**Background**
An online hobby brand wants a ready-built quadcopter for owners who fly from fields and carry a small camera. It should hold its position and heading by itself and send a live picture to the pilot. It travels by parcel with only the propellers left to fit. Most returns in this trade come from broken undercarriages, cracked arms and propellers that work loose.

**Goals**
- 450 mm between opposite motors.
- Carry 0.6 kg, flight battery included, with thrust of at least twice the all-up weight.
- Weigh no more than 1.1 kg without the battery.
- Survive a landing at 1 m/s taken by half the undercarriage, and a 30 N sideways knock at ground level.
- Let the owner change a propeller, leg, motor or arm without soldering.
- Propellers must not loosen in flight.

**Constraints**
- Power comes from the owner's three-cell lithium polymer pack, 11.1 V, with an XT90 plug. Draw is 600 W at most.
- The pack is up to 45 mm wide and hangs under the hub with the camera below it. Together they need 120 mm of height above the ground.
- Standing height is no more than 350 mm, to suit the brand's storage case.
- Use is outdoors in dry weather, on grass and dust, in full sun.
- Volume is 10,000 a year.
- The maker moulds plastics, machines small metal parts and runs a circuit board line. A mould may have one side slide at most. Final assembly is by hand.

## Design

**What the rotors must lift**

I allow 950 g for the aircraft. With 0.6 kg of battery and camera it takes off at 1.55 kg, or 15.2 N. Twice that is 30.4 N, so I ask each rotor for 8.5 N, 34 N in all.

On a 450 mm diagonal, neighbouring motors stand 318 mm apart. A 254 mm propeller leaves 64 mm between discs, while a 305 mm one would leave 13 mm. Going smaller costs power. The ideal power for 8.5 N through a 254 mm disc is 8.5^1.5 / √(2 × 1.2 × 0.0507) = 71 W. A 203 mm disc needs 89 W. At a propeller efficiency of 0.6 that is 148 W a shaft, or 592 W for four before any motor loss, and the whole allowance is 600 W. So it is 254 mm, with 114 mm pitch.

The motor is a direct-drive outrunner with a bought 22 x 12 mm wound stator, 920 rpm per volt. That gives 60 / (2π × 920) = 0.0104 N m per ampere, so 13.5 A makes 0.14 N m. At 8,000 rpm this is 117 W, which matches 71 W at 0.6. Four motors at 13.5 A and 11.1 V draw 599 W. Hover needs 3.8 N a rotor, about 0.063 N m against 0.10 rated. A gearbox would add wear and gain nothing. The speed controllers are rated 20 A and read rotor position from the idle phase, so no encoder is needed.

Two shielded bearings, 3.175 x 8 x 4, carry the shaft. It slides through them by hand, and a clip below the lower one takes the thrust. A wave spring under the bell cap preloads both. The bell therefore comes off for service without a press.

**Four arms, two plates**

A one-piece moulded hull would have fewer joints, but one cracked arm would scrap it. I use four identical arms clamped between two laminate plates 37 mm apart. Thrust on an arm makes 8.5 N × 170 mm = 1.45 N m about its outer screws, a couple of only 39 N across that gap.

The arms are PA6-GF30, moulded, with brass inserts melted in. Pins from above sink the lattice and a single slide forms the windows in the foot. The lattice's openings also pass the motor leads.

The lower plate is the power distribution board: 1.6 mm FR4 with plus on one face and minus on the other. A separate harness would mean more hand soldering and a wider current loop. All leads are soldered on top, so the battery's side stays flat. The upper plate comes off the same board line without a circuit and carries the electronics.

**Legs that take the landing**

Legs under the motors would give a wide stance, but a 96 N landing there would load each arm eleven times as hard as full thrust does. I put the legs under the hub instead, on the same screws that hold the arms from below.

The landing energy is ½ × 1.55 × 1² = 0.78 J over two legs. If each toe gives about 8 mm while the rotors still carry the weight, its peak force is 96 N. Just outside the root the lever is about 85 mm, so the moment is 8.2 N m. The I section there is 10 mm wide and 11 mm deep with 2.7 mm flanges and a 4.4 mm web, a modulus near 187 mm³, which gives 44 MPa. I expect about 60 MPa with the corners counted, still to be tested.

The seat pivots on its outer edge at radius 61 mm, only 6 mm beyond the screws. Each screw pulls 96 × 86.5 / (2 × 6) = 690 N. That is why the lower inserts are 8 mm long where the upper ones are 4 mm. An M2.5 x 12 screw passes 4.2 mm of seat and 1.6 mm of plate and engages 6.2 mm.

The leg is moulded on its side, so its pockets draw freely, and one slide forms the seat with its holes.

Its toe stands 140 mm below the plate. The rubber battery pad takes 4.5 mm, which leaves 135.5 mm for pack and camera. The first part of a leg to reach below the pad's face lies about 28 mm from the middle, so a 45 mm pack clears it.

**Keeping the compass and gyro honest**

One lead at 54 A makes 2×10⁻⁷ × 54 / 0.165 = 65 µT at 165 mm, more than the earth's field. Opposed copper faces cancel most of this, and what remains of a close pair falls with the square of distance. On the deck the compass would sit about 45 mm up. On a 113 mm rod it sits 165 mm up, for roughly a thirteenth of the disturbance. The puck's top is then 314 mm above the ground. A peg, set screws on flats and a keyed board fix the compass's heading all the way down, with up to about 2 degrees of play where the puck meets the mast.

Inside the flight controller the gyro board is bonded to a 22 x 12 x 5 mm brass weight between two foam pads. I expect it to ring near 33 Hz. At 75 Hz that passes about 1 / ((75/33)² − 1) = 24% of the rotors' shake, to be tested.

**Putting it together and taking it apart**

Bells, motors, speed controllers and arms are built aside. Sockets, fuse, battery leads and camera go on the lower plate, then the arms and legs. The battery pad follows only once all leads are soldered. Then come the deck, mast, controller, receiver and video gear. Receiver, camera, transmitter, lamp and power module are bought units, held by tape, ties or screws. The power module and video regulator plug into keyed sockets, so the deck lifts off without solder once the other plugs are pulled and the regulator and receiver aerials are untied.

Each speed controller is tied under its arm, with three bullet plugs to the motor. A motor comes off with four screws, once the tie round those plugs is cut and they are pulled. On the arm with the lamp, the lamp covers two of the screws and has to be peeled off first. For an arm, the owner takes off the leg, removes the top screws, cuts the ties and unplugs the motor. The receiver lies over two of those screws on one black arm, so there it comes off too. The speed controller stays soldered to the plate while the arm slides outward, because the way between its root posts is open below.

Propeller nuts are right-hand on anticlockwise rotors and left-hand on clockwise ones, so drag tightens them. Each nut has a knurled neck, melted 3 mm deep into its propeller's hub, and the two go on and come off as one piece. Both propellers have the same bore, so with loose nuts an owner could fit the wrong one. It would push down and flip the aircraft at take-off. With the nut fixed in the hub, the wrong thread keeps that propeller off.

**Check against the brief**

- Motor diagonal: met, 450 mm.
- Payload and thrust: 0.6 kg and 2.1 times the weight by calculation; thrust to be tested.
- Mass: met on the estimate, with 113 g of the 1.1 kg left, though the thrust goal allows only about 100 g of it for the camera mount and other additions. The pieces come to about 987 g, 37 g over what I allowed, so the aircraft takes off at 1.59 kg, or 15.6 N. A landing then brings 2% more energy than reckoned above.
- Supply: the XT90 fits, but 600 W isn't shown. Uncapped, the motors alone take 599 W and the electronics about 10 W more. The flight controller therefore reads the pack's voltage and caps the throttle by it, to hold the rotors to 7,900 rpm. Power goes with the cube of speed, so the draw is 599 × (7,900 / 8,000)³ + 10 = 587 W. That is only 2% under, on a guessed propeller efficiency, so the draw must be measured and the cap set by it. Thrust goes with the square and is still 33.2 N, 2.1 times the weight.
- Pack and camera room: met, 135.5 mm high, and 45 mm packs fit. Holding the camera is missed: the strap holds only the pack, so a camera slung below it needs its own mount. One must come with the aircraft. Of the 15.5 mm of height left over, the strap and its buckle take 3 mm and the legs' give on landing 8 mm, still to be measured, so the mount has about 4.5 mm; its fixing and mass are still to be worked out.
- Standing height: met, 314 mm of 350.
- Landing at 1 m/s: to be tested; about 60 MPa expected in the leg. The lower inserts' hold against 690 N is still to be worked out.
- Sideways knock of 30 N: to be tested. I expect about 106 MPa at one pocket corner, close to what this nylon bears, so it is the thinnest margin here. The leg's 4.4 mm web or that corner's 1.8 mm radius must grow before release.
- Changes without solder: met for propeller, leg and motor. The arm change is to be tried. Any gear stuck or tied to an arm or leg must move across.
- Propellers staying tight: drag tightens both thread hands, but how well the nylon hubs keep their clamp over many flights is to be tested. The nut fixed in each hub keeps the wrong propeller off, and drag screws the right one down.
- Position, heading and live picture: all fitted. The video camera looks out between the red arms, the way the compass's nose points, because a pilot steering by a picture of what lies behind could fly into someone out of view. Compass error at full throttle is to be tested, because the battery leads run further apart than the copper faces.
- Sun and dry weather: the shells of puck and flight controller are ASA, because ABS would fade; long exposure is to be tested. The bought receiver, voltage sensor, lamp, camera and video aerial are ABS, so ASA must be asked for. The open motors have yet to be run in dust. Motors have only bearing shields, so rain is out.
- Parcel drops: to be tested. The propellers go on last, so all else can travel fitted.
- One slide a mould: met for arm and leg, the only moulds that need one.
- Arms against cracking: not shown; the lattice's stress and fatigue must be worked out.
- 10,000 a year: hand-assembly time is to be worked out. The maker doesn't cast metal, so the mast foot must be bought in or machined.

There are other compromises. A steel set screw sits about 12 mm below the compass board; it is fixed relative to the compass, so calibration should absorb it. There is no switch, and pulling the plug is the only way to cut the power. The flight controller is therefore set to stop all four rotors by radio, when the pilot holds the throttle at zero and the yaw hard left for two seconds, so that nobody reaches under them for the plug. In the air the same sticks mean a turning descent, so the controller obeys them only if its barometer shows a steady height over those two seconds. A short could set the aircraft on fire, so the plus lead's land on the lower plate feeds the rest of the plus face through a 70 A fuse, soldered on beside it. The fuse carries the 54 A that 600 W takes and opens on a short anywhere past it, but a blown one needs solder to change. It doesn't guard the battery leads themselves, between plug and plate, where only their insulation prevents a short. They need a tough outer sleeve, which isn't in the model yet. The video aerial's tip clears the ground by only about 8 mm, all of which the legs give in a 1 m/s landing, so it must be mounted higher.

The model that follows doesn't have the camera mount, the battery leads' outer sleeve, the stronger leg or the higher video aerial yet. It shouldn't be released before they are in.

design.py (build123d, millimetres) builds the pieces and their assembly, and ends with product, the parts list, where each made piece names the folder of its shop programs. Its other words: bodies: what moves as one, the first standing still; joins: how the copies of a body hold; joints: a tree, each at 0 in the pose drawn; cables: drawn only; order: each copy with the way it comes from, and how far; show: about six seconds of the product at work; in_place: wound, tied or threaded where it sits; yearly: how many are made in a year; spec: the ratings, loads, sizes and flows of such a product; drives: what moves each axis; tools: tool points with their payload; balances: it walks, flies, swims or balances. Part 1 of 3:

FILE: design.py
"""450 mm X quadcopter: lattice arms between two laminate plates, four outrunner rotors, long legs.

The aircraft's own frame: origin in the middle of the lower plate's underside, z up through the hub,
the red arms toward -y."""
import math

from build123d import *


# ---- Layout
MOTOR_R = 225
ARM_ANGLES = (225, 315, 45, 135)  # red with the lamp, red, black, black
BLADE_ANGLES = (131, 71, 169, 178)
PLATE_T = 1.6
ARM_H = 37  # between the plates
DECK = PLATE_T + ARM_H
ROOF = DECK + PLATE_T
POST_X, POST_Y = 55, 11  # frame screws, along and across an arm
TONGUE_X, TONGUE_Y = 36, 8
FRAME_M, FRAME_HOLE = 2.5, 2.7
DRAFT, SHUT_DRAFT = 1, 4  # of walls, and of edges along which a mould's halves shut on each other
TILT, LIFT = 68.1, 156.5

# ---- Arm: x is the radius, z = 0 its top
ARM_START, TONGUE_HALF, TONGUE_T, ROOT_HALF = 30, 12.5, 7, 16
POST_W, POST_GAP = 9, 13
ROOT_WINDOW = (40, 58, 12)  # from, to, width
ROOT_POCKETS = (((62.4, 11.2), (4.2, 4.8)), ((62.4, 0), (4.2, 11)), ((44.9, 9.3), (9.4, 2.4)), ((35, 0), (5, 7.5)))  # place and size; cored from below
ROOT_SKIN, ROOT_POCKET_END = 2.5, 28
# x, half width, depth, radius of the lower edges
BEAM_ROOT = ((72, 15.2, 15, 0.8), (80, 14.5, 13.6, 3), (88, 14, 12.8, 4.5), (97, 13.6, 12.5, 5))
BEAM_SPAN = (BEAM_ROOT[-1], (122, 13, 12.5, 5), (147, 13.5, 12.5, 5), (172, 14.9, 12.5, 5), (197, 17.4, 12.5, 5))
BEAM_NECK = (BEAM_SPAN[-1], (207, 18.6, 6, 0.8))
BEAM_D = BEAM_SPAN[0][2]
NODE_FIRST, NODE_PITCH, NODES = 78, 25, 5
RIB, RAIL, RAIL_BELOW = 1.8, 2.2, 4.6
PAD_R, PAD_T, PAD_FLOOR, PAD_RIM, PAD_HOLE = 21, 6, 4, 2.5, 8.5
FOOT_H, FOOT_T, FOOT_TOP, FOOT_TIP = 55, 5, (207, 243), (215, 229)
FOOT_WINDOWS = (((213, -5), (238, -5), (233.5, -22), (216.2, -33)), ((217, -37.5), (229.5, -29.5), (225, -49), (219, -49)))
INSERT_D, INSERT_L, POST_BORE = 3.5, 4, 3  # M2.5 x 4 heat-set insert, drawn at its hole size; the knurl stands beyond it
POST_INSERT_L = 8
MOTOR_M = 3
MOTOR_HOLES = [(s / 2 * math.cos(math.radians(a)), s / 2 * math.sin(math.radians(a)))  # the 16 x 19 cross of 22xx outrunners
               for s, a in ((16, 45), (19, 135), (16, 225), (19, 315))]
FRAME_POSTS = [(POST_X, s * POST_Y) for s in (1, -1)]
FRAME_TONGUE = [(TONGUE_X, s * TONGUE_Y) for s in (1, -1)]

# ---- Leg: x is the radius, z = 0 the lower plate's underside
LEG_SPINE = ((57, -6), (80, -12.5), (101, -25), (119, -47), (133, -75), (142, -106), (145.6, -138.5))
LEG_W, LEG_DEPTHS, LEG_WALL, LEG_WEB = 10, (11, 9), 2.7, 4.4  # the web takes the twist of a side knock
LEG_STRUT, LEG_STRUT_TAIL = ((38.5, -1.5), (60.5, -1.5), (60.5, -11.6), (56, -11.5), (38.5, -2.7)), 3  # the root, a wedge from beam to seat; its width at the tip
LEG_CORE, LEG_BLEND = (53.5, 12.5, 4, (3.6, 8.6)), 2.5  # pocket in the root: place, length, width, depth at each end
LEG_RIBS = (0.035, 0.27, 0.51, 0.74, 0.997)  # shares of its length
LEG_BASE, LEG_BASE_T = ((37, 0), (37.3, 5), (49, 15), (60.5, 15), (61, 0)), 4.2
LEG_RAMP = (2.5, 52)  # the seat's thickness at its tip, and the radius from which it is full
LEG_SPARE = (45, 7)
LEG_H, TOE, TOE_T = 140, (141, 154), 3

# ---- Plates
LOWER_L, LOWER_W, TAB_W, TAB_ROOT, TAB_CHAMFER = 180, 115, 55, 59, 4.5
TAB_SLOT = (16.5, 69, 32, 4.5)  # x, y, length, width
END_WINDOW, SIDE_WINDOW = (45, 30, 11), (40.5, 11, 31)  # place, size along x, size along y
POST_WINDOW = (49, 9)
CENTRE_SLOTS = ((-8, 26), (0, 36), (8, 26))
ESC_PAD, BATTERY_PAD = (38.5, 4.5), (-24, 16)  # lands on the top face: nothing live comes through to the battery's side
LEAD_TIE_Y, LEAD_TIE_TURN, BATTERY_LEAD = 9.5, 40, 4.2
SIDE_BAR = LOWER_W / 2 - SIDE_WINDOW[0] - SIDE_WINDOW[1] / 2
LEAD_TIE_X = (SIDE_BAR - LOWER_W) / 2
POWER_SOCKET, POWER_PLUG, POWER_FLOOR, POWER_PITCH = (8, 5, 6.6), (5.8, 3.2, 7), 1.6, 2  # JST PH, two poles
POWER_SOCKETS = [(-LEAD_TIE_X, s * 6) for s in (-1, 1)]  # for power module and video regulator, on the side bar opposite the battery leads
UPPER_R, UPPER_FLAT, UPPER_WAIST = 61, 16, 47.5
UPPER_WINDOW = (26.5, 17, 26)
UPPER_SLOTS, UPPER_SLOT_L = ((23, 9), (38.5, 6.5)), 28
MAT, MAT_T, MAT_PITCH, MAT_DIMPLE = ((13, 38), (34, 14)), 4.5, 4, (2.6, 1.5)  # a pack 50 wide lies on it clear of the legs' seats
STRAP_W, STRAP_T, STRAP_SAG = 20, 1.5, 15

# ---- Motor, size 2212: z = 0 is its mounting face
BASE_D, BASE_T, TUBE_D, TUBE_H, SHOULDER_D, TUBE_BORE = 26, 4.5, 10, 22.5, 11.6, 6.6
LEAD_SLOT = (6, 2.5, 9.5)  # width, depth, radius at which its round end is centred
SHAFT_D, SHAFT_ENDS, GROOVE_D, GROOVE_W = 3.17, (-2.3, 29.5), 2.3, 0.7  # ground h6: it slides into the 1/8 inch bearings by hand
SHAFT_LEAD, SHAFT_PILOT, SHAFT_STEP = 1, 3, 0.5  # the shaft's tapered end stops on the flat floor of the cap's pilot hole, past the reamed length
BEARING_D, BEARING_INNER, BEARING_W, BEARING_BORE, SHIM_T, CLIP_T = 8, 3.175, 4, 7.99, 0.5, 0.6  # N7 seats
RACE_D, BALL_D, BALL_CIRCLE, BALL_PLAY = 4.7, 1.2, 5.6, 0.02  # the inner ring's outside, and the row of balls in its deep groove
WAVE_BORE, WAVE_SEAT_D, WAVE_SEAT_H = 3.8, 5, 0.8  # wave spring for a 5 mm bore; its seat in the cap centres it and keeps it from being pressed solid
BELL_GAP = 0.4  # between the cap and the base's tube: the wave spring takes up 0.2 either way in the rotor's stack
WAVE_H = BELL_GAP + WAVE_SEAT_H
GROOVE_TOP = GROOVE_W - CLIP_T - SHIM_T
STATOR_D, STATOR_H, STATOR_Z, TEETH, TOOTH_W = 22, 12, 8, 12, 2
MAGNETS, MAGNET_ARC, AIR_GAP = 14, 21, 0.35
BELL_D, RING_BORE, RING_Z = 27.9, 25.3, (5.5, 22.5)  # the ring's wall is as thick as the magnets whose flux it returns
RECESS_D, PRESS = 23.2, 0.04
COMB_W, COMB_H, MAGNET_TOP = 0.85, 1.2, STATOR_Z + STATOR_H  # teeth on the cap's spigot space the magnets, which stop between them
SPIGOT_H = RING_Z[1] - MAGNET_TOP + COMB_H
CEILING = TUBE_H + BELL_GAP
CAP_RIM, CAP_CROWN, CROWN_D, SEAT_D, SEAT_Z = 23.5, 25.5, 16, 12, 30
STUD_M, STUD_TOP, STUD_THREAD = 6, 45, 9
SHAFT_SEAT_D, SET_M, SET_Z, SET_L = 3.15, 2.5, 27.7, 4
VENTS, VENT_R, VENT_W, VENT_ARC = 5, 9.3, 4, 26
NUT_H, NUT_D, NUT_FLANGE, NUT_THREAD, NUT_DRILL, TOMMY_D, TOMMY_Z = 16, 10.4, (12, 1.5), 8.5, 11.5, 2, 10
NUT_NOSE = ((5.2, 4), (4.2, 10), (2.2, 14.8))  # radius, height
NUT_NECK = (9, 6.4, 3)  # outside, bore and length; melted into the propeller's hub, drawn just over its hole size; the knurl stands beyond it
MOTOR_Z = PAD_FLOOR - PAD_T

# ---- Propeller 10 x 4.5: z = 0 is the middle of its hub
HUB_D, HUB_T, HUB_BORE, PROP_PITCH, BLADE_EDGE = 14, 8, 6.03, 114, 0.8  # blade edges thick enough to fill
# radius, width in plan, thickness, share of the pitch angle
BLADE = ((5, 8.6, 4, 0), (12, 10.5, 4, 0.2), (21, 14.5, 3.8, 0.65), (31, 20.5, 3.4, 0.92), (42, 25, 3, 1), (53, 26.5, 2.7, 1),
         (66, 25.5, 2.4, 1), (80, 22.5, 2.1, 1), (95, 19, 1.8, 1), (109, 15, 1.6, 1), (120, 11, 1.4, 1), (127, 6.5, 1.2, 1))
AEROFOIL = ((0, 0), (0.08, 0.62), (0.3, 1), (0.65, 0.7), (1, 0))  # share of the chord, share of the thickness

# ---- Speed controller: z = 0 is its board's underside, +x toward the motor
ESC_X, SLEEVE, SLEEVE_T = 129, (54, 24, 9), 0.4
SLEEVE_TAIL, SLEEVE_NOSE = (10, 20.6, 8.9), (6, 17, 7)  # length, width and height where it shrinks onto the leads
ESC_BOARD, ESC_BOARD_X = (41, 23.3, 1.2), 5.5
FET, FET_X, FET_PITCH = (6, 5, 1), (7.5, 15.5), 7
SPREADER, SPREADER_X = (20, 19, 1.5), 13
CAP_D, CAP_L, CAP_LEADS = 8, 10, 3.5
SLEEVE_Z = ESC_BOARD[2] + FET[2] + SPREADER[2] + SLEEVE_T - SLEEVE[2] / 2
SUPPLY_PAD, PHASE_PAD, SIGNAL_PAD = (-12, 8), (23, 7), (-12.5, 3)
BULLET_X, BULLET_D, BULLET_L = 184, 4.6, 20
BUNDLE_TIE_X, ROOT_TIE_X, REGULATOR_TIE_Y = 177, 100, 7
LAMP_TIE_X, LAMP_LEAD, LAMP_LEAD_Y = 88, 3, -9
TIE_W, TIE_T, TIE_HEAD = 2.5, 1, (4.7, 5, 3.6)

# ---- Flight controller: z = 0 is its case's underside
FC, FC_Y, FC_WALL, FC_CORNER, TAPE_T = (33, 46, 18), 5, 1.5, 2.5, 3
CASE_FILLET = FC_WALL / 2  # inside, between floor and walls
CASE_SCREW, CASE_SCREW_AT, CASE_BOSS, CASE_COUNTERBORE = (1.7, 12), (13.5, 17.7), (3.7, 4.2), (3.4, 1.8)
PITCH, PIN = 2.54, 0.64  # servo plugs
BLOCK_PINS, PIN_L, TAIL_L, TAIL_SET, PIN_HOLE = 9, 6, 3, 1.5, 1  # right-angle header of three rows
BLOCK_Y = FC[1] / 2 - PIN_L - PITCH  # the back of its bar
BLOCK_WINDOW, PLUG_L, MODULE_PLUG_L = (23, 8.4), 14, 28
MAIN_BOARD, MAIN_NOTCH, SENSOR_BOARD = (27, 34, 1.2), (11.3, 15.3), (22, 12, 1.2)
DAMPER, DAMPER_WEB, WEIGHT = (18, 12, 4), 2, (22, 12, 5)  # 10 kPa foam: the sensor rings at 33 Hz, under half of the rotors' 75
MAIN_Z = FC[2] / 2 + 1.5 * PITCH
SQUEEZE = (FC_WALL + 2 * DAMPER[2] + SENSOR_BOARD[2] + WEIGHT[2] - MAIN_Z) / 2  # of each pad, 36%
SENSOR_Z = FC_WALL + DAMPER[2] - SQUEEZE
WEIGHT_Z = SENSOR_Z + SENSOR_BOARD[2]
SENSOR_PLAY, CASE_RIB, FLAT_CABLE_X = 1, 1.1, 11  # ribs stop the sensor board in a knock
CASE_SCREWS = [(a * CASE_SCREW_AT[0], b * CASE_SCREW_AT[1]) for a in (1, -1) for b in (1, -1)]
CASE_POSTS = [(a * (FC[0] / 2 - FC_WALL - 1.3), b * (MAIN_NOTCH[1] - 5)) for a in (1, -1) for b in (1, -1)]

# ---- Satellite puck and mast
PUCK_D, PUCK_H, PUCK_SEAM, PUCK_WALL, PUCK_TURN = 50, 13, 8.5, 1.5, 270  # its nose and the compass point straight ahead, between the red arms
PUCK_NOSE = ((13, 0.8, 12.3), (20, 3.2, 12.8), (24, 4.6, 12.3), (27, 4.6, 11))  # radius, width, height
PUCK_BOARD, PUCK_BOARD_Z, PATCH = (45.8, 1.2), 4.5, (25, 4)
PUCK_NOTCH = (3.2, 3.4)  # for the lead: its width at the sill, and its depth below the seam
PUCK_KEY = (1.4, 2.5)  # width and depth of the rib that stands in the board's notch
PUCK_RECESS, PEG_D, PEG_L, PEG_R = 0.5, 2, 1.5, 4.5  # the mast's head lies in a recess and is clocked by a peg
ROD_D, ROD_L, SOCKET_D, SOCKET_DEPTH, MAST_FOOT_H, MAST_FOOT_T = 4, 113, 8, 9, 14, 2.5
ROD_FLAT, ROD_FLAT_AT, SET_BOSS = (4, 0.4), 4.5, (5.8, 4.8)  # a set screw bears on a flat near each end of the rod
MAST_TAPE_Z = 90
MAST_HEAD, HEAD_D = (15, 2, 12), 11  # disc, its thickness, height; the socket
ROD_Z = ROOF + MAST_FOOT_H - SOCKET_DEPTH
HEAD_Z = ROD_Z + ROD_L - SOCKET_DEPTH
PUCK_Z = HEAD_Z + MAST_HEAD[2] - PUCK_RECESS
FOOT_TURN = -math.degrees(math.atan2(POST_Y - TONGUE_Y, POST_X - TONGUE_X))  # the foot stands on two frame screws
SET_TURN = PUCK_TURN - ARM_ANGLES[1] - FOOT_TURN  # the set screws go in from ahead, where a driver has room

# ---- Bought units: length, width, height
RECEIVER, RECEIVER_AT = (33, 47, 15), (-37.5, 7)
DIPOLE_D, DIPOLE_L = 4, 72  # the receiver's two sleeved aerials
TAIL_TIE_X, TAIL_RISE, CROSS_TIE_X, CROSS_TURN = 78, 45, 67, 16  # one is shrunk onto a tie's tail, the other tied down across an arm's root
POWER_MODULE = (27.5, 39.5, 10)
REGULATOR, REGULATOR_AT = (18, 38, 9), (42.5, 0)
SENSOR_UNIT, SENSOR_UNIT_X = (28, 16, 7), 86
LAMP, LAMP_AT, LAMP_TURN = (25, 25, 8), (233, -28), 32
TRANSMITTER, TRANSMITTER_AT, TRANSMITTER_TURN, SMA_AT = (41, 12, 29), (90, -30), 50, 9.5
OVERLAY, OVERLAY_AT, AERIAL_TIE_AT = (32, 20, 7), 0.15, 0.44
CAMERA, CAMERA_Y, CAMERA_Z, CAMERA_SCREW = (26, 14, 26), -78, 18.5, 8
BRACKET_T, BRACKET_W, BRACKET_R = 1, 12, 1
PLUG, PLUG_AT, PLUG_WAY = (21, 10, 23), (-119, -7, -66), (-10, -14, -24)
PLUG_POLES, PLUG_SLEEVE = 11, (5.2, 14)
FUSE, FUSE_AT = (11, 5, 4), (-15.5, 14)  # from the plus lead's land to the rest of the plus face

SLOPE, SHUT_SLOPE = (math.tan(math.radians(angle)) for angle in (DRAFT, SHUT_DRAFT))
UP = (Align.CENTER, Align.CENTER, Align.MIN)
DOWN = (Align.CENTER, Align.CENTER, Align.MAX)


# ---- Sketch helpers
def outline(points, radius=0, plane=Plane.XY):
    """A polygon with rounded corners, on a plane."""
    with BuildSketch(mode=Mode.PRIVATE) as sketch:
        with BuildLine():
            Polyline(*points, close=True)
        make_face()
        if radius:
            fillet(sketch.vertices(), radius)
    return plane * sketch.sketch_local.face()


def oblong(width, height, radius, plane=Plane.XY, at=(0, 0)):
    x, y = at
    return outline([(x + a * width / 2, y + b * height / 2) for a, b in ((-1, -1), (1, -1), (1, 1), (-1, 1))], radius, plane)


def shrunk(points, by):
    """A convex polygon with each side moved inward: by one distance, or by one for each side."""
    by = by if isinstance(by, tuple) else (by,) * len(points)
    corners = [Vector(*p) for p in points]
    middle = sum(corners, Vector()) / len(corners)
    sides = []
    for a, b, step in zip(corners, corners[1:] + corners[:1], by):
        inward = Vector(a.Y - b.Y, b.X - a.X).normalized()
        inward = inward if inward.dot(middle - a) > 0 else -inward
        sides.append((inward, inward.dot(a) + step))
    return [((c * m.Y - d * n.Y) / n.cross(m).Z, (d * n.X - c * m.X) / n.cross(m).Z) for (n, c), (m, d) in zip(sides[-1:] + sides, sides)]


def both_sides(half):
    """The outline whose upper half runs through these points."""
    return [*half, *((x, -y) for x, y in reversed(half) if y)]


def level(z):
    return Plane.XY.offset(z)


def side(y):
    """The XZ plane, moved to this y."""
    return Plane.XZ.offset(-y)


def turned(points, angle):
    a = math.radians(angle)
    return [(x * math.cos(a) - y * math.sin(a), x * math.sin(a) + y * math.cos(a)) for x, y in points]


def at_each_arm(points):
    return [p for angle in ARM_ANGLES for p in turned(points, angle)]


def revolved(points):
    """A body of revolution about z, from (radius, z) points."""
    return Solid.revolve(outline(points, plane=Plane.XZ), 360, Axis.Z)


def tapered(*faces):
    return Solid.make_loft([face.outer_wire() for face in faces], ruled=True)


# ---- Arm
def beam_section(x, half, depth, radius):
    with BuildSketch(mode=Mode.PRIVATE) as section:
        Polygon((-half, 0), (SLOPE * depth - half, -depth), (half - SLOPE * depth, -depth), (half, 0), align=None)
        fillet(section.vertices().group_by(Axis.Y)[0], radius)
    return Plane.YZ.offset(x) * section.sketch_local.face()


def beam_half(x):
    rows = [(POST_X, ROOT_HALF), *(r[:2] for r in (*BEAM_ROOT, *BEAM_SPAN[1:], BEAM_NECK[1]))]
    (x0, a), (x1, b) = next(pair for pair in zip(rows, rows[1:]) if x <= pair[1][0])
    return a + (b - a) * (x - x0) / (x1 - x0)


def root_plan(z):
    less, (end, half), shoulder = -z * SLOPE, BEAM_ROOT[0][:2], POST_X - POST_W / 2 - 2
    with BuildSketch(mode=Mode.PRIVATE) as plan:
        Polygon(*both_sides([(end, half - less), (POST_X + 7, ROOT_HALF - less), (shoulder + less, ROOT_HALF - less),
                             (shoulder - 3 + less, TONGUE_HALF - less), (ARM_START + less, TONGUE_HALF - less)]), align=None)
        fillet(plan.vertices().group_by(Axis.X)[0], 4)
        fillet(plan.vertices().filter_by_position(Axis.X, shoulder - 4, shoulder + 1), 2)
    return level(z) * plan.sketch_local.face()


def pad_plan(z):
    less, (start, half) = -z * SLOPE, BEAM_NECK[1][:2]
    (x, y), = turned([(PAD_R - less, 0)], 97)
    with BuildSketch(mode=Mode.PRIVATE) as plan:
        with BuildLine():
            Polyline((MOTOR_R + x, y), (start, half - less), (start, less - half), (MOTOR_R + x, -y))
            ThreePointArc((MOTOR_R + x, -y), (MOTOR_R + PAD_R - less, 0), (MOTOR_R + x, y))
        make_face()
    return level(z) * plan.sketch_local.face()


def root_profile():
    inner, outer, (end, _, depth, _) = POST_X - POST_W / 2, POST_X + POST_W / 2, BEAM_ROOT[0]
    with BuildSketch(mode=Mode.PRIVATE) as profile:
        with BuildLine():
            Polyline((end, -depth), (end, 0), (ARM_START, 0), (ARM_START, 2 - TONGUE_T), (ARM_START + 2, -TONGUE_T), (inner - 10, -TONGUE_T))
            RadiusArc((inner - 10, -TONGUE_T), (inner - 0.5, -TONGUE_T - 9.5), 9.8)
            Polyline((inner - 0.5, -TONGUE_T - 9.5), (inner, -ARM_H), (outer, -ARM_H), (outer + 0.5, -depth - 11))
            RadiusArc((outer + 0.5, -depth - 11), (end, -depth), 13)
        make_face()
    return Plane.XZ * profile.sketch_local.face()


def arm_blank():
    """The arm's outer body: root with two posts, beam, motor pad and foot."""
    with BuildPart(mode=Mode.PRIVATE) as blank:
        loft([root_plan(0), root_plan(-ARM_H)], ruled=True)
        extrude(root_profile(), ROOT_HALF + 1, both=True, mode=Mode.INTERSECT)
        loft([oblong(24, POST_GAP, 1, level(-TONGUE_T), (POST_X - 3, 0)),  # cable way between the posts
              oblong(60, POST_GAP + 1, 1, level(-ARM_H), (POST_X + 3, 0))], ruled=True, mode=Mode.SUBTRACT)
        for (x, y), (length, width) in ROOT_POCKETS:
            for s in (1, -1) if y else (1,):
                loft([oblong(length, width, 1, level(-ROOT_SKIN), (x, s * y)), oblong(length + 0.5, width + 0.5, 1, level(-ROOT_POCKET_END), (x, s * y))],
                     ruled=True, mode=Mode.SUBTRACT)
        for rows in (BEAM_ROOT, BEAM_SPAN, BEAM_NECK):
            loft([beam_section(*row) for row in rows])
        loft([pad_plan(0), pad_plan(-PAD_T)], ruled=True)
        (a, b), (c, d) = FOOT_TOP, FOOT_TIP
        loft([oblong(b - a, FOOT_T, 1.2, level(1 - PAD_T), ((a + b) / 2, 0)), oblong(d - c, FOOT_T - 1, 1.2, level(2 - FOOT_H), ((c + d) / 2, 0)),
              oblong(d - c - 4, FOOT_T - 1.6, 1.2, level(-FOOT_H), ((c + d) / 2, 0))], ruled=True)
        loft([oblong(5, 10, 1.2, level(1 - PAD_T), (a + 2.5, 0)), oblong(1.2, 3, 0.5, level(-FOOT_H / 2), (a + 4.2, 0))], ruled=True)  # heel of the foot
    return blank.part


def lattice_cells():
    """Triangles between the centre lines of spine and diagonals, and whether their last side is the rail."""
    nodes, step, cells = [NODE_FIRST + k * NODE_PITCH for k in range(NODES)], NODE_PITCH / 2, []
    edge = lambda x: (x, beam_half(x))
    cells += [([edge(x - step), (x, 0), edge(x + step)], True) for x in nodes]
    cells += [([(x, 0), (x + NODE_PITCH, 0), edge(x + step)], False) for x in nodes[:-1]]
    cells += [([(x, 0), (x + way * step, 0), edge(x + way * step)], False) for x, way in ((nodes[0], -1), (nodes[-1], 1))]
    return [([(x, s * y) for x, y in corners], rail) for corners, rail in cells for s in (1, -1)]


def arm_cores():
    """All that is sunk into the arm from above."""
    cores, deep = [], BEAM_ROOT[0][2] + 6
    for corners, rail in lattice_cells():
        depth = deep if corners[0][0] <= NODE_FIRST else BEAM_D + 1.5
        above, below = RIB / 2, RIB / 2 + SLOPE * depth
        cores.append(tapered(outline(shrunk(corners, (above, above, RAIL if rail else above)), 0.9),
                             outline(shrunk(corners, (below, below, RAIL_BELOW if rail else below)), 0.9, level(-depth))))
    bay = NODE_FIRST + (NODES - 0.5) * NODE_PITCH + RIB / 2
    for s in (1, -1):  # blind bays beside the pad's rim
        corners = [(bay, s * RIB / 2), (MOTOR_R - PAD_R - 0.5, s * RIB / 2), (MOTOR_R - PAD_R + 3, s * 12), (MOTOR_R - PAD_R, s * 15.5), (bay, s * 14.2)]
        cores.append(tapered(outline(corners, 1), outline(shrunk(corners, (0.1, 0.2, 1.5, 0.3, 0.1)), 0.9, level(-PAD_T + 0.8)),
                             outline(shrunk(corners, (0.2, 6.8, 6.5, 2.2, 0.2)), 0.5, level(3.2 - BEAM_D))))
        vent = [(MOTOR_R, s * 7.5), (MOTOR_R + 9.5, s * 17.5), (MOTOR_R - 9.5, s * 17.5)]
        cores.append(tapered(outline(vent, 3), outline(shrunk(vent, 0.15), 3, level(-PAD_T))))
    start, end, width = ROOT_WINDOW
    cores.append(tapered(oblong(end - start, width, 3, at=((start + end) / 2, 0)),
                         oblong(end - start - 0.5, width - 0.5, 3, level(-TONGUE_T - 2), ((start + end) / 2, 0))))
    seat = PAD_R - PAD_RIM
    cores.append(Pos(MOTOR_R, 0) * revolved([(0, 0), (seat, 0), (seat - 0.3, MOTOR_Z), (PAD_HOLE / 2 + 0.1, MOTOR_Z), (PAD_HOLE / 2, -PAD_T), (0, -PAD_T)]))
    cores += [Solid.make_cylinder(MOTOR_M / 2 + 0.1, PAD_T).moved(Pos(MOTOR_R + x, y, -PAD_T)) for x, y in MOTOR_HOLES]
    cores += [Pos(*p) * insert_pin(TONGUE_T + 1, FRAME_HOLE) for p in FRAME_TONGUE]
    cores += [Pos(*p) * insert_pin(ARM_H / 2, POST_BORE) for p in FRAME_POSTS]
    return cores


def insert_pin(depth, bore, length=INSERT_L):
    """Seat of a heat-set insert, and the bore that cores the boss under it."""
    return revolved([(0, 0), (INSERT_D / 2, 0), (INSERT_D / 2, -length - 1), (bore / 2 + 0.15, -length - 1.1), (bore / 2, -depth), (0, -depth)])


def foot_windows():
    """The windows through the foot, wider toward +y; the larger one clears the motor's shaft."""
    reach, under_pad = FOOT_T / 2 + 0.3, Pos(MOTOR_R, 0, -PAD_T) * Box(60, 20, FOOT_H, align=DOWN, mode=Mode.PRIVATE)
    return [tapered(outline(w, 2, side(reach)), outline(shrunk(w, 0.15), 2, side(-reach))) & under_pad for w in FOOT_WINDOWS]


def post_pins():
    return [Pos(*p, -ARM_H) * Rot(180, 0, 0) * insert_pin(ARM_H / 2, POST_BORE, POST_INSERT_L) for p in FRAME_POSTS]


def make_arm():
    blank, cores, pins, windows = arm_blank(), arm_cores(), post_pins(), foot_windows()
    with BuildPart() as arm:
        add(blank)
        for cuts in (cores, pins, windows):
            add(cuts, mode=Mode.SUBTRACT)
    return arm.part


# ---- Leg
def leg_station(share):
    """On the leg's spine: the point, the way to its outer face and half its depth, in the XZ sketch plane."""
    spine = Edge.make_spline([Vector(*p) for p in LEG_SPINE])
    along = spine % share
    return spine @ share, Vector(-along.Y, along.X), (LEG_DEPTHS[0] + (LEG_DEPTHS[1] - LEG_DEPTHS[0]) * share) / 2


def leg_band(start, end, inset, y, corner=0):
    stations = [leg_station(start + (end - start) * k / 12) for k in range(13)]
    outer, inner = ([p + n * s * (half - inset) for p, n, half in stations] for s in (1, -1))
    with BuildSketch(mode=Mode.PRIVATE) as band:
        with BuildLine():
            Spline(*outer)
            Line(outer[-1], inner[-1])
            Spline(*inner)
            Line(inner[0], outer[0])
        make_face()
        if corner:
            fillet(band.vertices(), corner)
    return side(y) * band.sketch_local.face()


def leg_holes():
    """All that is sunk into the seat: the screw holes, and the pocket that leaves the root a box."""
    x, length, width, (near, far) = LEG_CORE
    floor = outline([(x - length / 2, 0), (x + length / 2, 0), (x + length / 2, -far), (x - length / 2, -near)], plane=side(-width))
    pocket = tapered(oblong(length, width, 1.5, at=(x, 0)), oblong(length - 0.4, width - 0.4, 1.3, level(-far), (x, 0))) & Solid.extrude(floor, (0, 2 * width, 0))
    return [pocket, *(Pos(x, s * y) * revolved([(0, 0), (d / 2 + 0.05, 0), (d / 2, -LEG_BASE_T - 0.2), (0, -LEG_BASE_T - 0.2)])
                      for (x, y), d in (((POST_X, POST_Y), FRAME_HOLE), (LEG_SPARE, 2)) for s in (1, -1))]


def leg_strut():
    half, start, end = LEG_W / 2 - 0.2, LEG_STRUT[0][0], LEG_STRUT[1][0]
    with BuildPart(mode=Mode.PRIVATE) as strut:
        loft([outline(LEG_STRUT, plane=side(0)), outline(shrunk(LEG_STRUT, 0.1), plane=side(half))], ruled=True)
        extrude(outline([(start, 0), (end, 0), (end, half + 2), (start, LEG_STRUT_TAIL / 2)]), 20, both=True, mode=Mode.INTERSECT)
    return strut.part


def leg_blend():
    """Rounds the corner between root and seat; it runs out toward the seat's tip."""
    def section(x, y, radius):
        z = 0.3 - LEG_BASE_T
        with BuildSketch(mode=Mode.PRIVATE) as corner:
            with BuildLine():
                Polyline((y + radius, z), (y + radius, z + 1), (y - 1, z + 1), (y - 1, z - radius), (y, z - radius))
                RadiusArc((y, z - radius), (y + radius, z), 1.2 * radius)
            make_face()
        return Plane.YZ.offset(x) * corner.sketch_local.face()

    return tapered(section(LEG_RAMP[1] - 3, LEG_W / 2 - 1.4, 0.8), section(POST_X, LEG_W / 2 - 0.3, LEG_BLEND), section(LEG_BASE[3][0] - 0.3, LEG_W / 2 - 0.3, LEG_BLEND + 0.7))


def make_leg():
    half, less, wide, (tip, full), (first, _), (last, _) = LEG_W / 2, LEG_W / 2 * SLOPE, LEG_BASE[2][1], LEG_RAMP, LEG_BASE[0], LEG_BASE[-1]
    holes, strut, blend, rib = leg_holes(), leg_strut(), leg_blend(), 0.005
    toe = [(TOE[0], -LEG_H), (TOE[1], -LEG_H), (TOE[1], TOE_T - LEG_H), (TOE[0], TOE_T - 0.4 - LEG_H)]
    with BuildPart() as leg:
        loft([outline([(first, 0), (last, 0), (last, -LEG_BASE_T - more), (full, -LEG_BASE_T - more), (first, -tip - more)], plane=side(y))
              for y, more in ((0, 0.12), (wide, -0.04))], ruled=True)
        extrude(outline(LEG_BASE), 2 * LEG_BASE_T, both=True, mode=Mode.INTERSECT)
        fillet(leg.edges().filter_by(Axis.Z).filter_by_position(Axis.Y, 1, wide + 1), 3)
        loft([leg_band(0, 1, 0, 0), leg_band(0.001, 0.999, less, half)], ruled=True)
        loft([outline(toe, 0.8, side(0)), outline(shrunk(toe, 0.12), 0.8, side(half + 0.3))], ruled=True)
        add(strut)
        add(blend)
        for start, end in zip(LEG_RIBS, LEG_RIBS[1:]):
            loft([leg_band(start + rib, end - rib, LEG_WALL - 0.2, half, 1.8),
                  leg_band(start + rib + 0.001, end - rib - 0.001, LEG_WALL, LEG_WEB / 2, 1.8)], ruled=True, mode=Mode.SUBTRACT)
        mirror(about=Plane.XZ)
        add(holes, mode=Mode.SUBTRACT)
    return leg.part


# ---- Plates
def make_lower_plate():
    x, y, w = TAB_W / 2, LOWER_L / 2, LOWER_W / 2
    quarter = [(w, TAB_ROOT + x - w), (x, TAB_ROOT), (x, y - TAB_CHAMFER), (x - TAB_CHAMFER, y)]
    with BuildPart() as plate:
        with BuildSketch() as sketch:
            Polygon(*both_sides([*quarter, *((-a, b) for a, b in reversed(quarter))]), align=None)
            corners = sketch.vertices()
            fillet([v for v in corners if abs(v.X) > w - 1], 14)
            fillet([v for v in sketch.vertices() if abs(abs(v.Y) - TAB_ROOT) < 0.1], 5)
            fillet([v for v in sketch.vertices() if abs(v.Y) > y - TAB_CHAMFER - 1], 2)
            with GridLocations(2 * TAB_SLOT[0], 2 * TAB_SLOT[1], 2, 2):
                SlotOverall(*TAB_SLOT[2:], rotation=90, mode=Mode.SUBTRACT)
            with GridLocations(0, 2 * END_WINDOW[0], 1, 2):
                RectangleRounded(*END_WINDOW[1:], 2.5, mode=Mode.SUBTRACT)
            with GridLocations(2 * SIDE_WINDOW[0], 0, 2, 1):
                RectangleRounded(*SIDE_WINDOW[1:], 2.5, mode=Mode.SUBTRACT)
            with PolarLocations(POST_WINDOW[0], 4, 45):
                RectangleRounded(POST_WINDOW[1], POST_WINDOW[1], 1.5, mode=Mode.SUBTRACT)
            for place, length in CENTRE_SLOTS:
                with Locations((place, 0)):
                    SlotOverall(length, 2.5, rotation=90, mode=Mode.SUBTRACT)
            with Locations(*LOWER_HOLES):
                Circle(FRAME_HOLE / 2, mode=Mode.SUBTRACT)
        extrude(amount=PLATE_T)
    return plate.part


def make_upper_plate():
    with BuildPart() as plate:
        with BuildSketch() as sketch:
            with BuildLine():
                for angle in ARM_ANGLES:
                    start, end = turned([(UPPER_R, -UPPER_FLAT), (UPPER_R, UPPER_FLAT)], angle)
                    Line(start, end)
                    ThreePointArc(end, *turned([(UPPER_WAIST, 0)], angle + 45), *turned([(UPPER_R, -UPPER_FLAT)], angle + 90))
            make_face()
            fillet(sketch.vertices(), 5)
            with GridLocations(2 * UPPER_WINDOW[0], 0, 2, 1):
                RectangleRounded(*UPPER_WINDOW[1:], 4, mode=Mode.SUBTRACT)
            for place, width in UPPER_SLOTS:
                with GridLocations(0, 2 * place, 1, 2):
                    SlotOverall(UPPER_SLOT_L, width, mode=Mode.SUBTRACT)
            with Locations(*UPPER_HOLES):
                Circle(FRAME_HOLE / 2, mode=Mode.SUBTRACT)
        extrude(amount=PLATE_T)
    return plate.part


CAMERA_HOLES = [(s * CAMERA_SCREW, CAMERA_Y) for s in (1, -1)]
LOWER_HOLES = at_each_arm(FRAME_POSTS) + CAMERA_HOLES
UPPER_HOLES = at_each_arm(FRAME_POSTS + FRAME_TONGUE)


def make_battery_pad():
    """Non-slip mat with a waffle face."""
    ((a, b), (c, d)), (across, deep) = MAT, MAT_DIMPLE
    dimples = [(x, y) for x, y in turned([(i * MAT_PITCH, j * MAT_PITCH) for i in range(-9, 10) for j in range(-9, 10)], 45)
               if abs(x) < c - 3 and abs(y) < b - 3 and (abs(x) - a) / (c - a) + (abs(y) - d) / (b - d) < 0.8]
    with BuildPart() as pad:
        extrude(outline(both_sides([(c, d), (a, b), (-a, b), (-c, d)]), 2), MAT_T, dir=(0, 0, 1))
        with Locations(*[(x, y, MAT_T) for x, y in dimples]):
            Box(across, across, deep, rotation=(0, 0, 45), align=DOWN, mode=Mode.SUBTRACT)
    return pad.part


def make_strap():
    x = SIDE_WINDOW[0] - SIDE_WINDOW[1] / 2 + 1.2
    loop = [(-x, PLATE_T), (-x, -STRAP_SAG / 2), (-x / 2, -STRAP_SAG), (x / 2, -STRAP_SAG), (x, -MAT_T - 3), (x, PLATE_T)]
    with BuildPart() as strap:
        extrude(outline(shrunk(loop, -STRAP_T), 1 + STRAP_T, Plane.XZ), STRAP_W / 2, both=True)
        extrude(outline(loop, 1, Plane.XZ), STRAP_W / 2, both=True, mode=Mode.SUBTRACT)
        extrude(oblong(12, STRAP_W + 6, 2, level(-STRAP_SAG - 0.5), (-x / 4, 0)), 2.5, dir=(0, 0, -1))  # buckle
        with Locations((x / 5, 0, -STRAP_SAG - STRAP_T)):
            Box(x / 2 + 4, STRAP_W, 1.2, align=DOWN)  # the tail, folded back on itself
    return strap.part


def make_power_socket():
    """Surface-mounted, entered from above; a slot in one wall keys the plug."""
    (width, thick, height), (across, deep, _) = POWER_SOCKET, POWER_PLUG
    with BuildPart() as socket:
        Box(*POWER_SOCKET, align=UP)
        with BuildSketch(level(height)):
            Rectangle(across + 0.2, deep + 0.2)
            with Locations((0, thick / 2)):
                Rectangle(POWER_PITCH + 0.2, thick / 2)
            with GridLocations(POWER_PITCH, 0, 2, 1):
                Rectangle(PIN, PIN, mode=Mode.SUBTRACT)
        extrude(amount=POWER_FLOOR - height, mode=Mode.SUBTRACT)
    return socket.part


def make_power_plug():
    across, deep, height = POWER_PLUG
    with BuildPart() as plug:
        Box(*POWER_PLUG, align=UP)
        Box(POWER_PITCH, POWER_SOCKET[1] / 2, height, align=(Align.CENTER, Align.MIN, Align.MIN))  # key
        with Locations((0, 0, height)):
            Box(across + 1.6, deep, 1, align=DOWN)  # finger grip
        with GridLocations(POWER_PITCH, 0, 2, 1):
            Box(PIN - PRESS, PIN - PRESS, height - 1.5, align=UP, mode=Mode.SUBTRACT)  # sprung contacts
    return plug.part


# ---- Motor
BASE_PROFILE = [(BASE_D / 2 - 1, 0), (BASE_D / 2, 1), (BASE_D / 2, BASE_T - 0.4), (BASE_D / 2 - 0.4, BASE_T), (SHOULDER_D / 2, BASE_T),
                (SHOULDER_D / 2, STATOR_Z), (TUBE_D / 2 - 0.02, STATOR_Z), (TUBE_D / 2 - 0.02, TUBE_H - 0.3), (TUBE_D / 2 - 0.32, TUBE_H)]
BEARING_SEAT = [(BEARING_BORE / 2 + 0.3, 0), (BEARING_BORE / 2, 0.3), (BEARING_BORE / 2, BEARING_W), (TUBE_BORE / 2, BEARING_W)]


def make_motor_base():
    width, depth, end = LEAD_SLOT
    body = revolved([*BASE_PROFILE, *((r, TUBE_H - z) for r, z in BEARING_SEAT), *reversed(BEARING_SEAT)])
    with BuildPart() as base:
        add(body)
        with BuildSketch(level(BASE_T)):
            with Locations((-end - BASE_D / 4, 0)):
                SlotCenterToCenter(BASE_D / 2, width)  # way for the three leads
        extrude(amount=-depth, mode=Mode.SUBTRACT)
        with Locations(*MOTOR_HOLES):
            Cylinder(MOTOR_M / 2, BASE_T, align=UP, mode=Mode.SUBTRACT)
    return base.part


CAP_SPIGOT = [(RING_BORE / 2 + PRESS / 2 - 0.3, RING_Z[1] - SPIGOT_H), (RING_BORE / 2 + PRESS / 2, RING_Z[1] - SPIGOT_H + 0.3),
              (RING_BORE / 2 + PRESS / 2, RING_Z[1]), (BELL_D / 2, RING_Z[1]), (BELL_D / 2, CAP_RIM)]
CAP_TOP = [(BELL_D / 2, CAP_RIM), (CROWN_D / 2, CAP_CROWN), (SEAT_D / 2, CAP_CROWN), (SEAT_D / 2, SEAT_Z), (STUD_M / 2, SEAT_Z),
           (STUD_M / 2, STUD_TOP - 0.7), (STUD_M / 2 - 0.7, STUD_TOP)]


def make_bell_cap():
    r, floor, seat = SHAFT_SEAT_D / 2, SHAFT_ENDS[1], CEILING + WAVE_SEAT_H
    body = revolved([*CAP_SPIGOT, *CAP_TOP[1:], (0, STUD_TOP), (0, floor), (SHAFT_PILOT / 2, floor), (SHAFT_PILOT / 2, floor - SHAFT_STEP), (r, floor - SHAFT_STEP),
                     (r, seat + 0.3), (r + 0.3, seat), (WAVE_SEAT_D / 2, seat), (WAVE_SEAT_D / 2, CEILING), (RECESS_D / 2, CEILING), (RECESS_D / 2, RING_Z[1] - SPIGOT_H)])
    with BuildPart() as cap:
        add(body)
        with BuildSketch(level(MAGNET_TOP)):  # the magnets' seats
            Circle(BELL_D / 2)
            with PolarLocations(RING_BORE / 2, MAGNETS, 180 / MAGNETS):
                Rectangle(BELL_D - RECESS_D, COMB_W, mode=Mode.SUBTRACT)
        extrude(amount=-COMB_H, mode=Mode.SUBTRACT)
        with BuildSketch(level(CEILING)):
            for k in range(VENTS):
                SlotArc(Edge.make_circle(VENT_R, Plane.XY, 360 / VENTS * (k + 0.5) - VENT_ARC / 2, 360 / VENTS * (k + 0.5) + VENT_ARC / 2), VENT_W)
        extrude(amount=CAP_CROWN - CEILING, dir=(0, 0, 1), mode=Mode.SUBTRACT)
        with Locations(Location((0, 0, SET_Z), (0, 90, 0))):
            Cylinder(SET_M / 2, SEAT_D / 2, align=UP, mode=Mode.SUBTRACT)
    return cap.part


def make_flux_ring():
    with BuildPart() as ring:
        with Locations((0, 0, RING_Z[0])):
            Cylinder(BELL_D / 2, RING_Z[1] - RING_Z[0], align=UP)
            Cylinder(RING_BORE / 2, RING_Z[1] - RING_Z[0], align=UP, mode=Mode.SUBTRACT)
    return ring.part


def make_shaft():
    low, high = SHAFT_ENDS
    with BuildPart() as shaft:
        with Locations((0, 0, low)):
            Cylinder(SHAFT_D / 2, high - low - SHAFT_LEAD, align=UP)
        chamfer(shaft.edges().sort_by(Axis.Z)[0], 0.3)
        with Locations((0, 0, high)):
            Cone(SHAFT_D / 2, SHAFT_D / 2 - 0.3, SHAFT_LEAD, align=DOWN)
        with BuildSketch(level(GROOVE_TOP)):
            Circle(SHAFT_D)
            Circle(GROOVE_D / 2, mode=Mode.SUBTRACT)  # DIN 6799 groove
        extrude(amount=-GROOVE_W, mode=Mode.SUBTRACT)
    return shaft.part


def make_prop_nut():
    """M6, right-hand on the anticlockwise rotors and left-hand on the clockwise, so that drag tightens it."""
    (flange, thick), (neck, relief, deep), tap_drill = NUT_FLANGE, NUT_NECK, STUD_M - 1
    with BuildPart() as nut:
        with BuildSketch(Plane.XZ):
            with BuildLine():
                Polyline(NUT_NOSE[0], (NUT_D / 2, thick + 0.8), (flange / 2, thick), (flange / 2, 0), (neck / 2, 0), (neck / 2, -deep),
                         (relief / 2, -deep), (relief / 2, 0), (STUD_M / 2, 0), (STUD_M / 2, NUT_THREAD),
                         (tap_drill / 2, NUT_THREAD), (tap_drill / 2, NUT_DRILL), (0, NUT_DRILL + 0.3 * tap_drill), (0, NUT_H), (0.5, NUT_H))
                RadiusArc((0.5, NUT_H), NUT_NOSE[2], 2)
                ThreePointArc(*reversed(NUT_NOSE))
            make_face()
        revolve(axis=Axis.Z)
        with Locations(Location((0, 0, TOMMY_Z), (90, 0, 0))):
            Cylinder(TOMMY_D / 2, flange, mode=Mode.SUBTRACT)
    return nut.part


def make_tube(outer, inner, height):
    with BuildPart() as tube:
        Cylinder(outer / 2, height, align=UP)
        if inner:
            Cylinder(inner / 2, height, align=UP, mode=Mode.SUBTRACT)
    return tube.part


def make_inner_ring():
    with BuildPart() as ring:
        Cylinder(RACE_D / 2, BEARING_W, align=UP)
        Cylinder(BEARING_INNER / 2, BEARING_W, align=UP, mode=Mode.SUBTRACT)
        with Locations((0, 0, BEARING_W / 2)):
            Torus(BALL_CIRCLE / 2, BALL_D / 2)
    return ring.part


def make_outer_ring():
    """With its shields; the groove holds the balls, and by them the inner ring, both ways."""
    with BuildPart() as ring:
        Cylinder(BEARING_D / 2, BEARING_W, align=UP)
        Cylinder(RACE_D / 2 + 0.05, BEARING_W, align=UP, mode=Mode.SUBTRACT)
        with Locations((0, 0, BEARING_W / 2)):
            Torus(BALL_CIRCLE / 2, BALL_D / 2 + BALL_PLAY, mode=Mode.SUBTRACT)
    return ring.part


def make_stator_stack():
    with BuildPart() as stack:
        with BuildSketch(level(STATOR_Z)):
            Circle(STATOR_D / 2)
            Circle(STATOR_D / 2 - 0.8, mode=Mode.SUBTRACT)
            with PolarLocations(STATOR_D / 2, TEETH, 180 / TEETH):
                Rectangle(3, 1.3, mode=Mode.SUBTRACT)  # slot mouths
            with PolarLocations(STATOR_D / 2 - 3, TEETH):
                Rectangle(5, TOOTH_W)
            Circle(TUBE_D / 2 + 1.2)
            Circle(TUBE_D / 2, mode=Mode.SUBTRACT)
        extrude(amount=STATOR_H)
    return stack.part


def make_winding():
    root, tip, mid = TUBE_D / 2 + 1.4, STATOR_D / 2 - 1.2, STATOR_Z + STATOR_H / 2
    with BuildPart() as coil:
        loft([oblong(3.1, STATOR_H + 2.4, 1.2, Plane.YZ.offset(root), (0, mid)), oblong(4.8, STATOR_H + 3.6, 2, Plane.YZ.offset(tip), (0, mid))], ruled=True)
        with Locations((0, 0, mid)):
            Box(STATOR_D, TOOTH_W, STATOR_H, mode=Mode.SUBTRACT)
    with BuildPart() as winding:
        with PolarLocations(0, TEETH):
            add(coil.part)
        with BuildSketch(level(STATOR_Z - 1.7)):  # the turns that cross from coil to coil
            Circle(root + 1.2)
            Circle(root + 0.3, mode=Mode.SUBTRACT)
        extrude(amount=1)
    return winding.part


def make_magnet():
    inner, outer = STATOR_D / 2 + AIR_GAP, RING_BORE / 2 - 0.02
    with BuildPart() as magnet:
        revolve(outline([(inner, STATOR_Z), (outer, STATOR_Z), (outer, STATOR_Z + STATOR_H), (inner, STATOR_Z + STATOR_H)], plane=Plane.XZ), Axis.Z, MAGNET_ARC)
    return magnet.part


def make_clip():
    with BuildPart() as clip:
        with BuildSketch():
            Circle(3)
            Circle(GROOVE_D / 2, mode=Mode.SUBTRACT)
            Polygon((0, -0.97), (1, -0.97), (3, -1.6), (3, 1.6), (1, 0.97), (0, 0.97), align=None, mode=Mode.SUBTRACT)
        extrude(amount=CLIP_T)
    return clip.part


# ---- Propeller
def blade_rise(radius, width, share):
    """How far the leading edge stands above the trailing edge."""
    return width * math.tan(share * math.atan(PROP_PITCH / (2 * math.pi * radius)))


def blade_section(radius, width, thick, share):
    rise, body = blade_rise(radius, width, share), thick - BLADE_EDGE
    upper = 0.5 + 0.35 * share  # share of the thickness above the chord
    back, face = ([(width * (0.5 - u), rise * (0.5 - u) + s * BLADE_EDGE / 2 + part * body * t) for u, t in AEROFOIL]
                  for s, part in ((1, upper), (-1, upper - 1)))
    edges = [Edge.make_spline([Vector(*p) for p in run], parameters=[math.sqrt(u) for u, _ in AEROFOIL]) for run in (back, face)]
    return Plane.YZ.offset(radius) * Face(Wire([*edges, Edge.make_line(back[0], face[0]), Edge.make_line(back[-1], face[-1])]))


def make_propeller():
    """Turns anticlockwise, seen from above."""
    r, h, bore = HUB_D / 2, HUB_T / 2, HUB_BORE / 2
    hub = revolved([(0, -h), (r - 0.1, -h), (r, 0), (r - 0.1, h), (0, h)])
    with BuildPart() as blade:
        loft([blade_section(*row) for row in BLADE])
    with BuildPart() as propeller:
        add(hub)
        with PolarLocations(0, 2):
            add(blade.part)
        Cylinder(bore, HUB_T, mode=Mode.SUBTRACT)
        with Locations((0, 0, h)):
            Cylinder((NUT_NECK[0] - PRESS) / 2, NUT_NECK[2] + 0.2, align=DOWN, mode=Mode.SUBTRACT)  # seat of the nut's neck
    return propeller.part


def make_pusher_propeller():
    """Turns clockwise."""
    other_hand = make_propeller()
    with BuildPart() as propeller:
        add(other_hand)
        mirror(about=Plane.XZ, mode=Mode.REPLACE)
    return propeller.part


# ---- Speed controller
def make_slab(size, radius=1, at=(0, 0)):
    with BuildPart() as slab:
        extrude(oblong(*size[:2], radius, at=at), size[2], dir=(0, 0, 1))
    return slab.part


def make_esc_board():
    return make_slab(ESC_BOARD, 1.5, (ESC_BOARD_X, 0))


def make_spreader():
    return make_slab(SPREADER, 1.5)


def make_sleeve():
    end, (tail, *tail_size), (nose, *nose_size) = SLEEVE[0] / 2, SLEEVE_TAIL, SLEEVE_NOSE
    rows = ((-end, tail_size), (tail / 2 - end, tail_size), (tail - end, SLEEVE[1:]), (end - 0.5, SLEEVE[1:]), (end + nose / 3, nose_size), (end + nose, nose_size))
    with BuildPart() as sleeve:
        for less, mode in ((0, Mode.ADD), (2 * SLEEVE_T, Mode.SUBTRACT)):
            loft([oblong(width - less, height - less, 2.4 - less / 2, Plane.YZ.offset(x), (0, SLEEVE_Z)) for x, (width, height) in rows], ruled=True, mode=mode)
    return sleeve.part


def make_capacitor():
    """Lies off the end of the board, with its two leads on the board's top."""
    edge, top = ESC_BOARD_X - ESC_BOARD[0] / 2, ESC_BOARD[2]
    with BuildPart() as capacitor:
        with Locations(Location((edge - 0.5, 0, SLEEVE_Z), (0, -90, 0))):
            Cylinder(CAP_D / 2, CAP_L, align=UP)
        fillet(capacitor.edges().filter_by(GeomType.CIRCLE), 0.6)
        with Locations(*[(edge + 1, s * CAP_LEADS / 2, top) for s in (1, -1)]):
            Box(5, 0.6, 0.6, align=UP)
    return capacitor.part


def make_bullet():
    with BuildPart() as bullet:
        Cylinder(BULLET_D / 2, BULLET_L, rotation=(0, 90, 0))
        chamfer(bullet.edges().filter_by(GeomType.CIRCLE), 0.8)
    return bullet.part


def tie_head(loop, head):
    """The plane on side number `head` of a tie's loop, facing out."""
    a, b = Vector(*loop[head]), Vector(*loop[(head + 1) % len(loop)])
    seat, along = (a + b) / 2, (b - a).normalized()
    out = Vector(along.Y, -along.X)
    out = out if out.dot(seat - sum((Vector(*p) for p in loop), Vector()) / len(loop)) > 0 else -out
    return Plane((0, seat.X, seat.Y), (1, 0, 0), (0, out.X, out.Y)).offset(0.3)


def make_tie(loop, head, tail=0):
    """A cable tie drawn tight round these (y, z) corners, with its head on side number `head` and so much of its tail left on."""
    plane = tie_head(loop, head)
    with BuildPart() as tie:
        extrude(outline(shrunk(loop, -TIE_T), TIE_T, Plane.YZ), TIE_W / 2, both=True)
        extrude(outline(loop, plane=Plane.YZ), TIE_W / 2, both=True, mode=Mode.SUBTRACT)
        extrude(oblong(*TIE_HEAD[:2], 1, plane), TIE_HEAD[2], dir=plane.z_dir)
        if tail:
            extrude(oblong(TIE_W, TIE_T, 0, plane), TIE_HEAD[2] + tail, dir=plane.z_dir)
    return tie.part

def mirrored(half):
    return [*half, *((-y, z) for y, z in reversed(half))]


# ---- Flight controller
def case_plan(z, inset):
    """The case's outline, drafted both ways from the seam."""
    less = inset + SLOPE * abs(z - FC[2] / 2)
    return oblong(FC[0] - 2 * less, FC[1] - 2 * less, max(FC_CORNER - inset, 0.8), level(z))


def case_window():
    """The openings for the pin blocks, widest at the seam; the steel that forms them leans on all four sides."""
    width, height = BLOCK_WINDOW
    return tapered(*(oblong(width + more, FC[1] + more, 0, level(FC[2] / 2 + z)) for z, more in ((-height / 2, 0), (0, SHUT_SLOPE * height), (height / 2, 0))))


def case_half(outside, inside):
    seam, window = FC[2] / 2, case_window()
    with BuildPart(mode=Mode.PRIVATE) as half:
        loft([case_plan(seam, 0), case_plan(outside, 0)], ruled=True)
        chamfer(half.faces().sort_by(Axis.Z)[0 if outside < seam else -1].edges(), 0.5)
        loft([case_plan(seam, FC_WALL), case_plan(inside, FC_WALL)], ruled=True, mode=Mode.SUBTRACT)
        fillet(half.edges().filter_by_position(Axis.Z, inside - 0.1, inside + 0.1), CASE_FILLET)
        add(window, mode=Mode.SUBTRACT)
        for at in CASE_SCREWS:
            loft([oblong(*CASE_BOSS, 1.2, level(seam), at), oblong(CASE_BOSS[0] + 0.2, CASE_BOSS[1] + 0.2, 1.2, level((inside + outside) / 2), at)], ruled=True)
    return half.part


def case_counterbores():
    across, deep = CASE_COUNTERBORE
    return [Pos(*at) * revolved([(0, 0), (across / 2 + 0.05, 0), (across / 2, deep), (0, deep)]) for at in CASE_SCREWS]


def case_ribs():
    """Place, size and height: stops beside and beyond the sensor board, and a bearer under each pin block."""
    x, y, wall = SENSOR_BOARD[0] / 2 + SENSOR_PLAY, SENSOR_BOARD[1] / 2 + SENSOR_PLAY, FC[0] / 2 - FC_WALL + 0.3
    return [*(((0, s * (y + CASE_RIB / 2)), (DAMPER[0] / 2, CASE_RIB), WEIGHT_Z) for s in (1, -1)),
            *(((a * (x + wall) / 2, b * (SENSOR_BOARD[1] / 2 - 1.5)), (wall - x, CASE_RIB), WEIGHT_Z) for a in (1, -1) for b in (1, -1)),
            *(((0, s * (BLOCK_Y + PITCH / 2)), (DAMPER[0], CASE_RIB), MAIN_Z - 3 * PITCH - 0.1) for s in (1, -1))]


def make_case_bottom():
    half, counterbores, (across, deep) = case_half(0, FC_WALL), case_counterbores(), CASE_COUNTERBORE
    with BuildPart() as bottom:
        add(half)
        for at in CASE_POSTS:  # they carry the board and locate the top
            loft([oblong(3.2, 1.7, 0.3, level(FC_WALL - 0.5), at), oblong(2.5, 1.4, 0.3, level(FC[2] / 2), at), oblong(2.3, 1.2, 0.3, level(MAIN_Z), at)], ruled=True)
        for at, (length, width), top in case_ribs():
            loft([oblong(length + 0.15, width + 0.15, 0.3, level(FC_WALL - 0.5), at), oblong(length, width, 0.3, level(top), at)], ruled=True)
        with Locations(*[(*at, FC_WALL - 0.5) for at in CASE_SCREWS]):
            Cone(across / 2 + 0.85, across / 2 + 0.8, deep + 0.3, align=UP)  # collars over the heads
        with Locations(*[(*at, deep) for at in CASE_SCREWS]):
            Cone(CASE_SCREW[0] / 2 + 0.1, CASE_SCREW[0] / 2 + 0.2, FC[2] / 2 - deep, align=UP, mode=Mode.SUBTRACT)
        add(counterbores, mode=Mode.SUBTRACT)
    return bottom.part


def make_case_top():
    half = case_half(FC[2], FC[2] - FC_WALL)
    with BuildPart() as top:
        add(half)
        extrude(oblong(FC[0] - 5, FC[1] - 5, 1.5, level(FC[2])), 0.3, dir=(0, 0, -1), mode=Mode.SUBTRACT)  # label recess
        for at in CASE_POSTS:  # ribs that hold the board down
            loft([oblong(3, 0.9, 0.3, level(MAIN_Z + MAIN_BOARD[2]), at), oblong(3.2, 1, 0.3, level(FC[2] - 1), at)], ruled=True)
        with Locations(*[(*at, FC[2] / 2) for at in CASE_SCREWS]):
            Cone(0.41 * CASE_SCREW[0], 0.37 * CASE_SCREW[0], FC[2] / 2 - FC_WALL - 0.5, align=UP, mode=Mode.SUBTRACT)
    return top.part


def pin_places():
    return [(k - (BLOCK_PINS - 1) / 2) * PITCH for k in range(BLOCK_PINS)]


def tail_rows():
    """From the case's middle to the holes of the upper, middle and lower row of pins: ground, 5 V and signal."""
    return [BLOCK_Y - TAIL_SET - row * PITCH for row in range(3)]


def make_pin_block():
    """Hangs under the main board, with a tail through it for each pin; y = 0 is the back of its bar, z = 0 the middle row."""
    with BuildPart() as block:
        Box(BLOCK_PINS * PITCH, PITCH, 3 * PITCH, align=(Align.CENTER, Align.MIN, Align.CENTER))
        for row, hole in enumerate(tail_rows()):
            y, z = hole - BLOCK_Y, (1 - row) * PITCH
            with Locations(*[(x, y - PIN / 2, z - PIN / 2) for x in pin_places()]):
                Box(PIN, PITCH + PIN_L - y + PIN / 2, PIN, align=(Align.CENTER, Align.MIN, Align.MIN))
                Box(PIN, PIN, 1.5 * PITCH + TAIL_L - z + PIN / 2, align=(Align.CENTER, Align.MIN, Align.MIN))
    return block.part


def make_servo_plug(columns=1, length=PLUG_L):
    with BuildPart() as plug:
        Box(columns * PITCH - 0.1, length, 3 * PITCH + 0.2, align=(Align.CENTER, Align.MIN, Align.CENTER))
        with BuildSketch(side(0)):
            with GridLocations(PITCH, PITCH, columns, 3):
                Rectangle(PIN - PRESS, PIN - PRESS)  # sprung contacts
        extrude(amount=-7, mode=Mode.SUBTRACT)
    return plug.part


def make_module_plug():
    """For the four cores of the lamp's or the puck's lead, with a ribbed bend guard."""
    body = make_servo_plug(2, MODULE_PLUG_L)
    with BuildPart() as plug:
        add(body)
        with Locations(*[(0, MODULE_PLUG_L - 2 * k, s * (1.5 * PITCH + 0.1)) for k in (1, 2, 3) for s in (1, -1)]):
            Box(2 * PITCH, 1, 3.6, mode=Mode.SUBTRACT)
    return plug.part


def make_main_board():
    """Its corners are notched round the case's bosses, which take the push of the plugs."""
    (x, y), (a, b) = (size / 2 for size in MAIN_BOARD[:2]), MAIN_NOTCH
    with BuildPart() as board:
        extrude(outline(both_sides([(x, b), (a, b), (a, y), (-a, y), (-a, b), (-x, b)]), 0.7), MAIN_BOARD[2], dir=(0, 0, 1))
        with Locations(*[(x, s * y) for x in pin_places() for y in tail_rows() for s in (1, -1)]):
            Cylinder(PIN_HOLE / 2, MAIN_BOARD[2], align=UP, mode=Mode.SUBTRACT)
    return board.part


def make_sensor_board():
    return make_slab(SENSOR_BOARD)


def make_weight():
    return make_slab(WEIGHT, 2)


def make_damper():
    with BuildPart() as damper:
        with BuildSketch():
            RectangleRounded(*DAMPER[:2], 1.5)
            RectangleRounded(*(size - 2 * DAMPER_WEB for size in DAMPER[:2]), 1.5, mode=Mode.SUBTRACT)
        extrude(amount=DAMPER[2])
    return damper.part


# ---- Satellite puck and mast
def puck_notch():
    """For the lead; the steel that forms it leans on all four sides."""
    (width, depth), length = PUCK_NOTCH, 2 * PUCK_WALL
    return tapered(*(oblong(length + 2 * SHUT_SLOPE * rise, width + 2 * SHUT_SLOPE * rise, 0, level(PUCK_SEAM - depth + rise), ((PUCK_D - length) / 2, 0)) for rise in (0, depth + 2)))
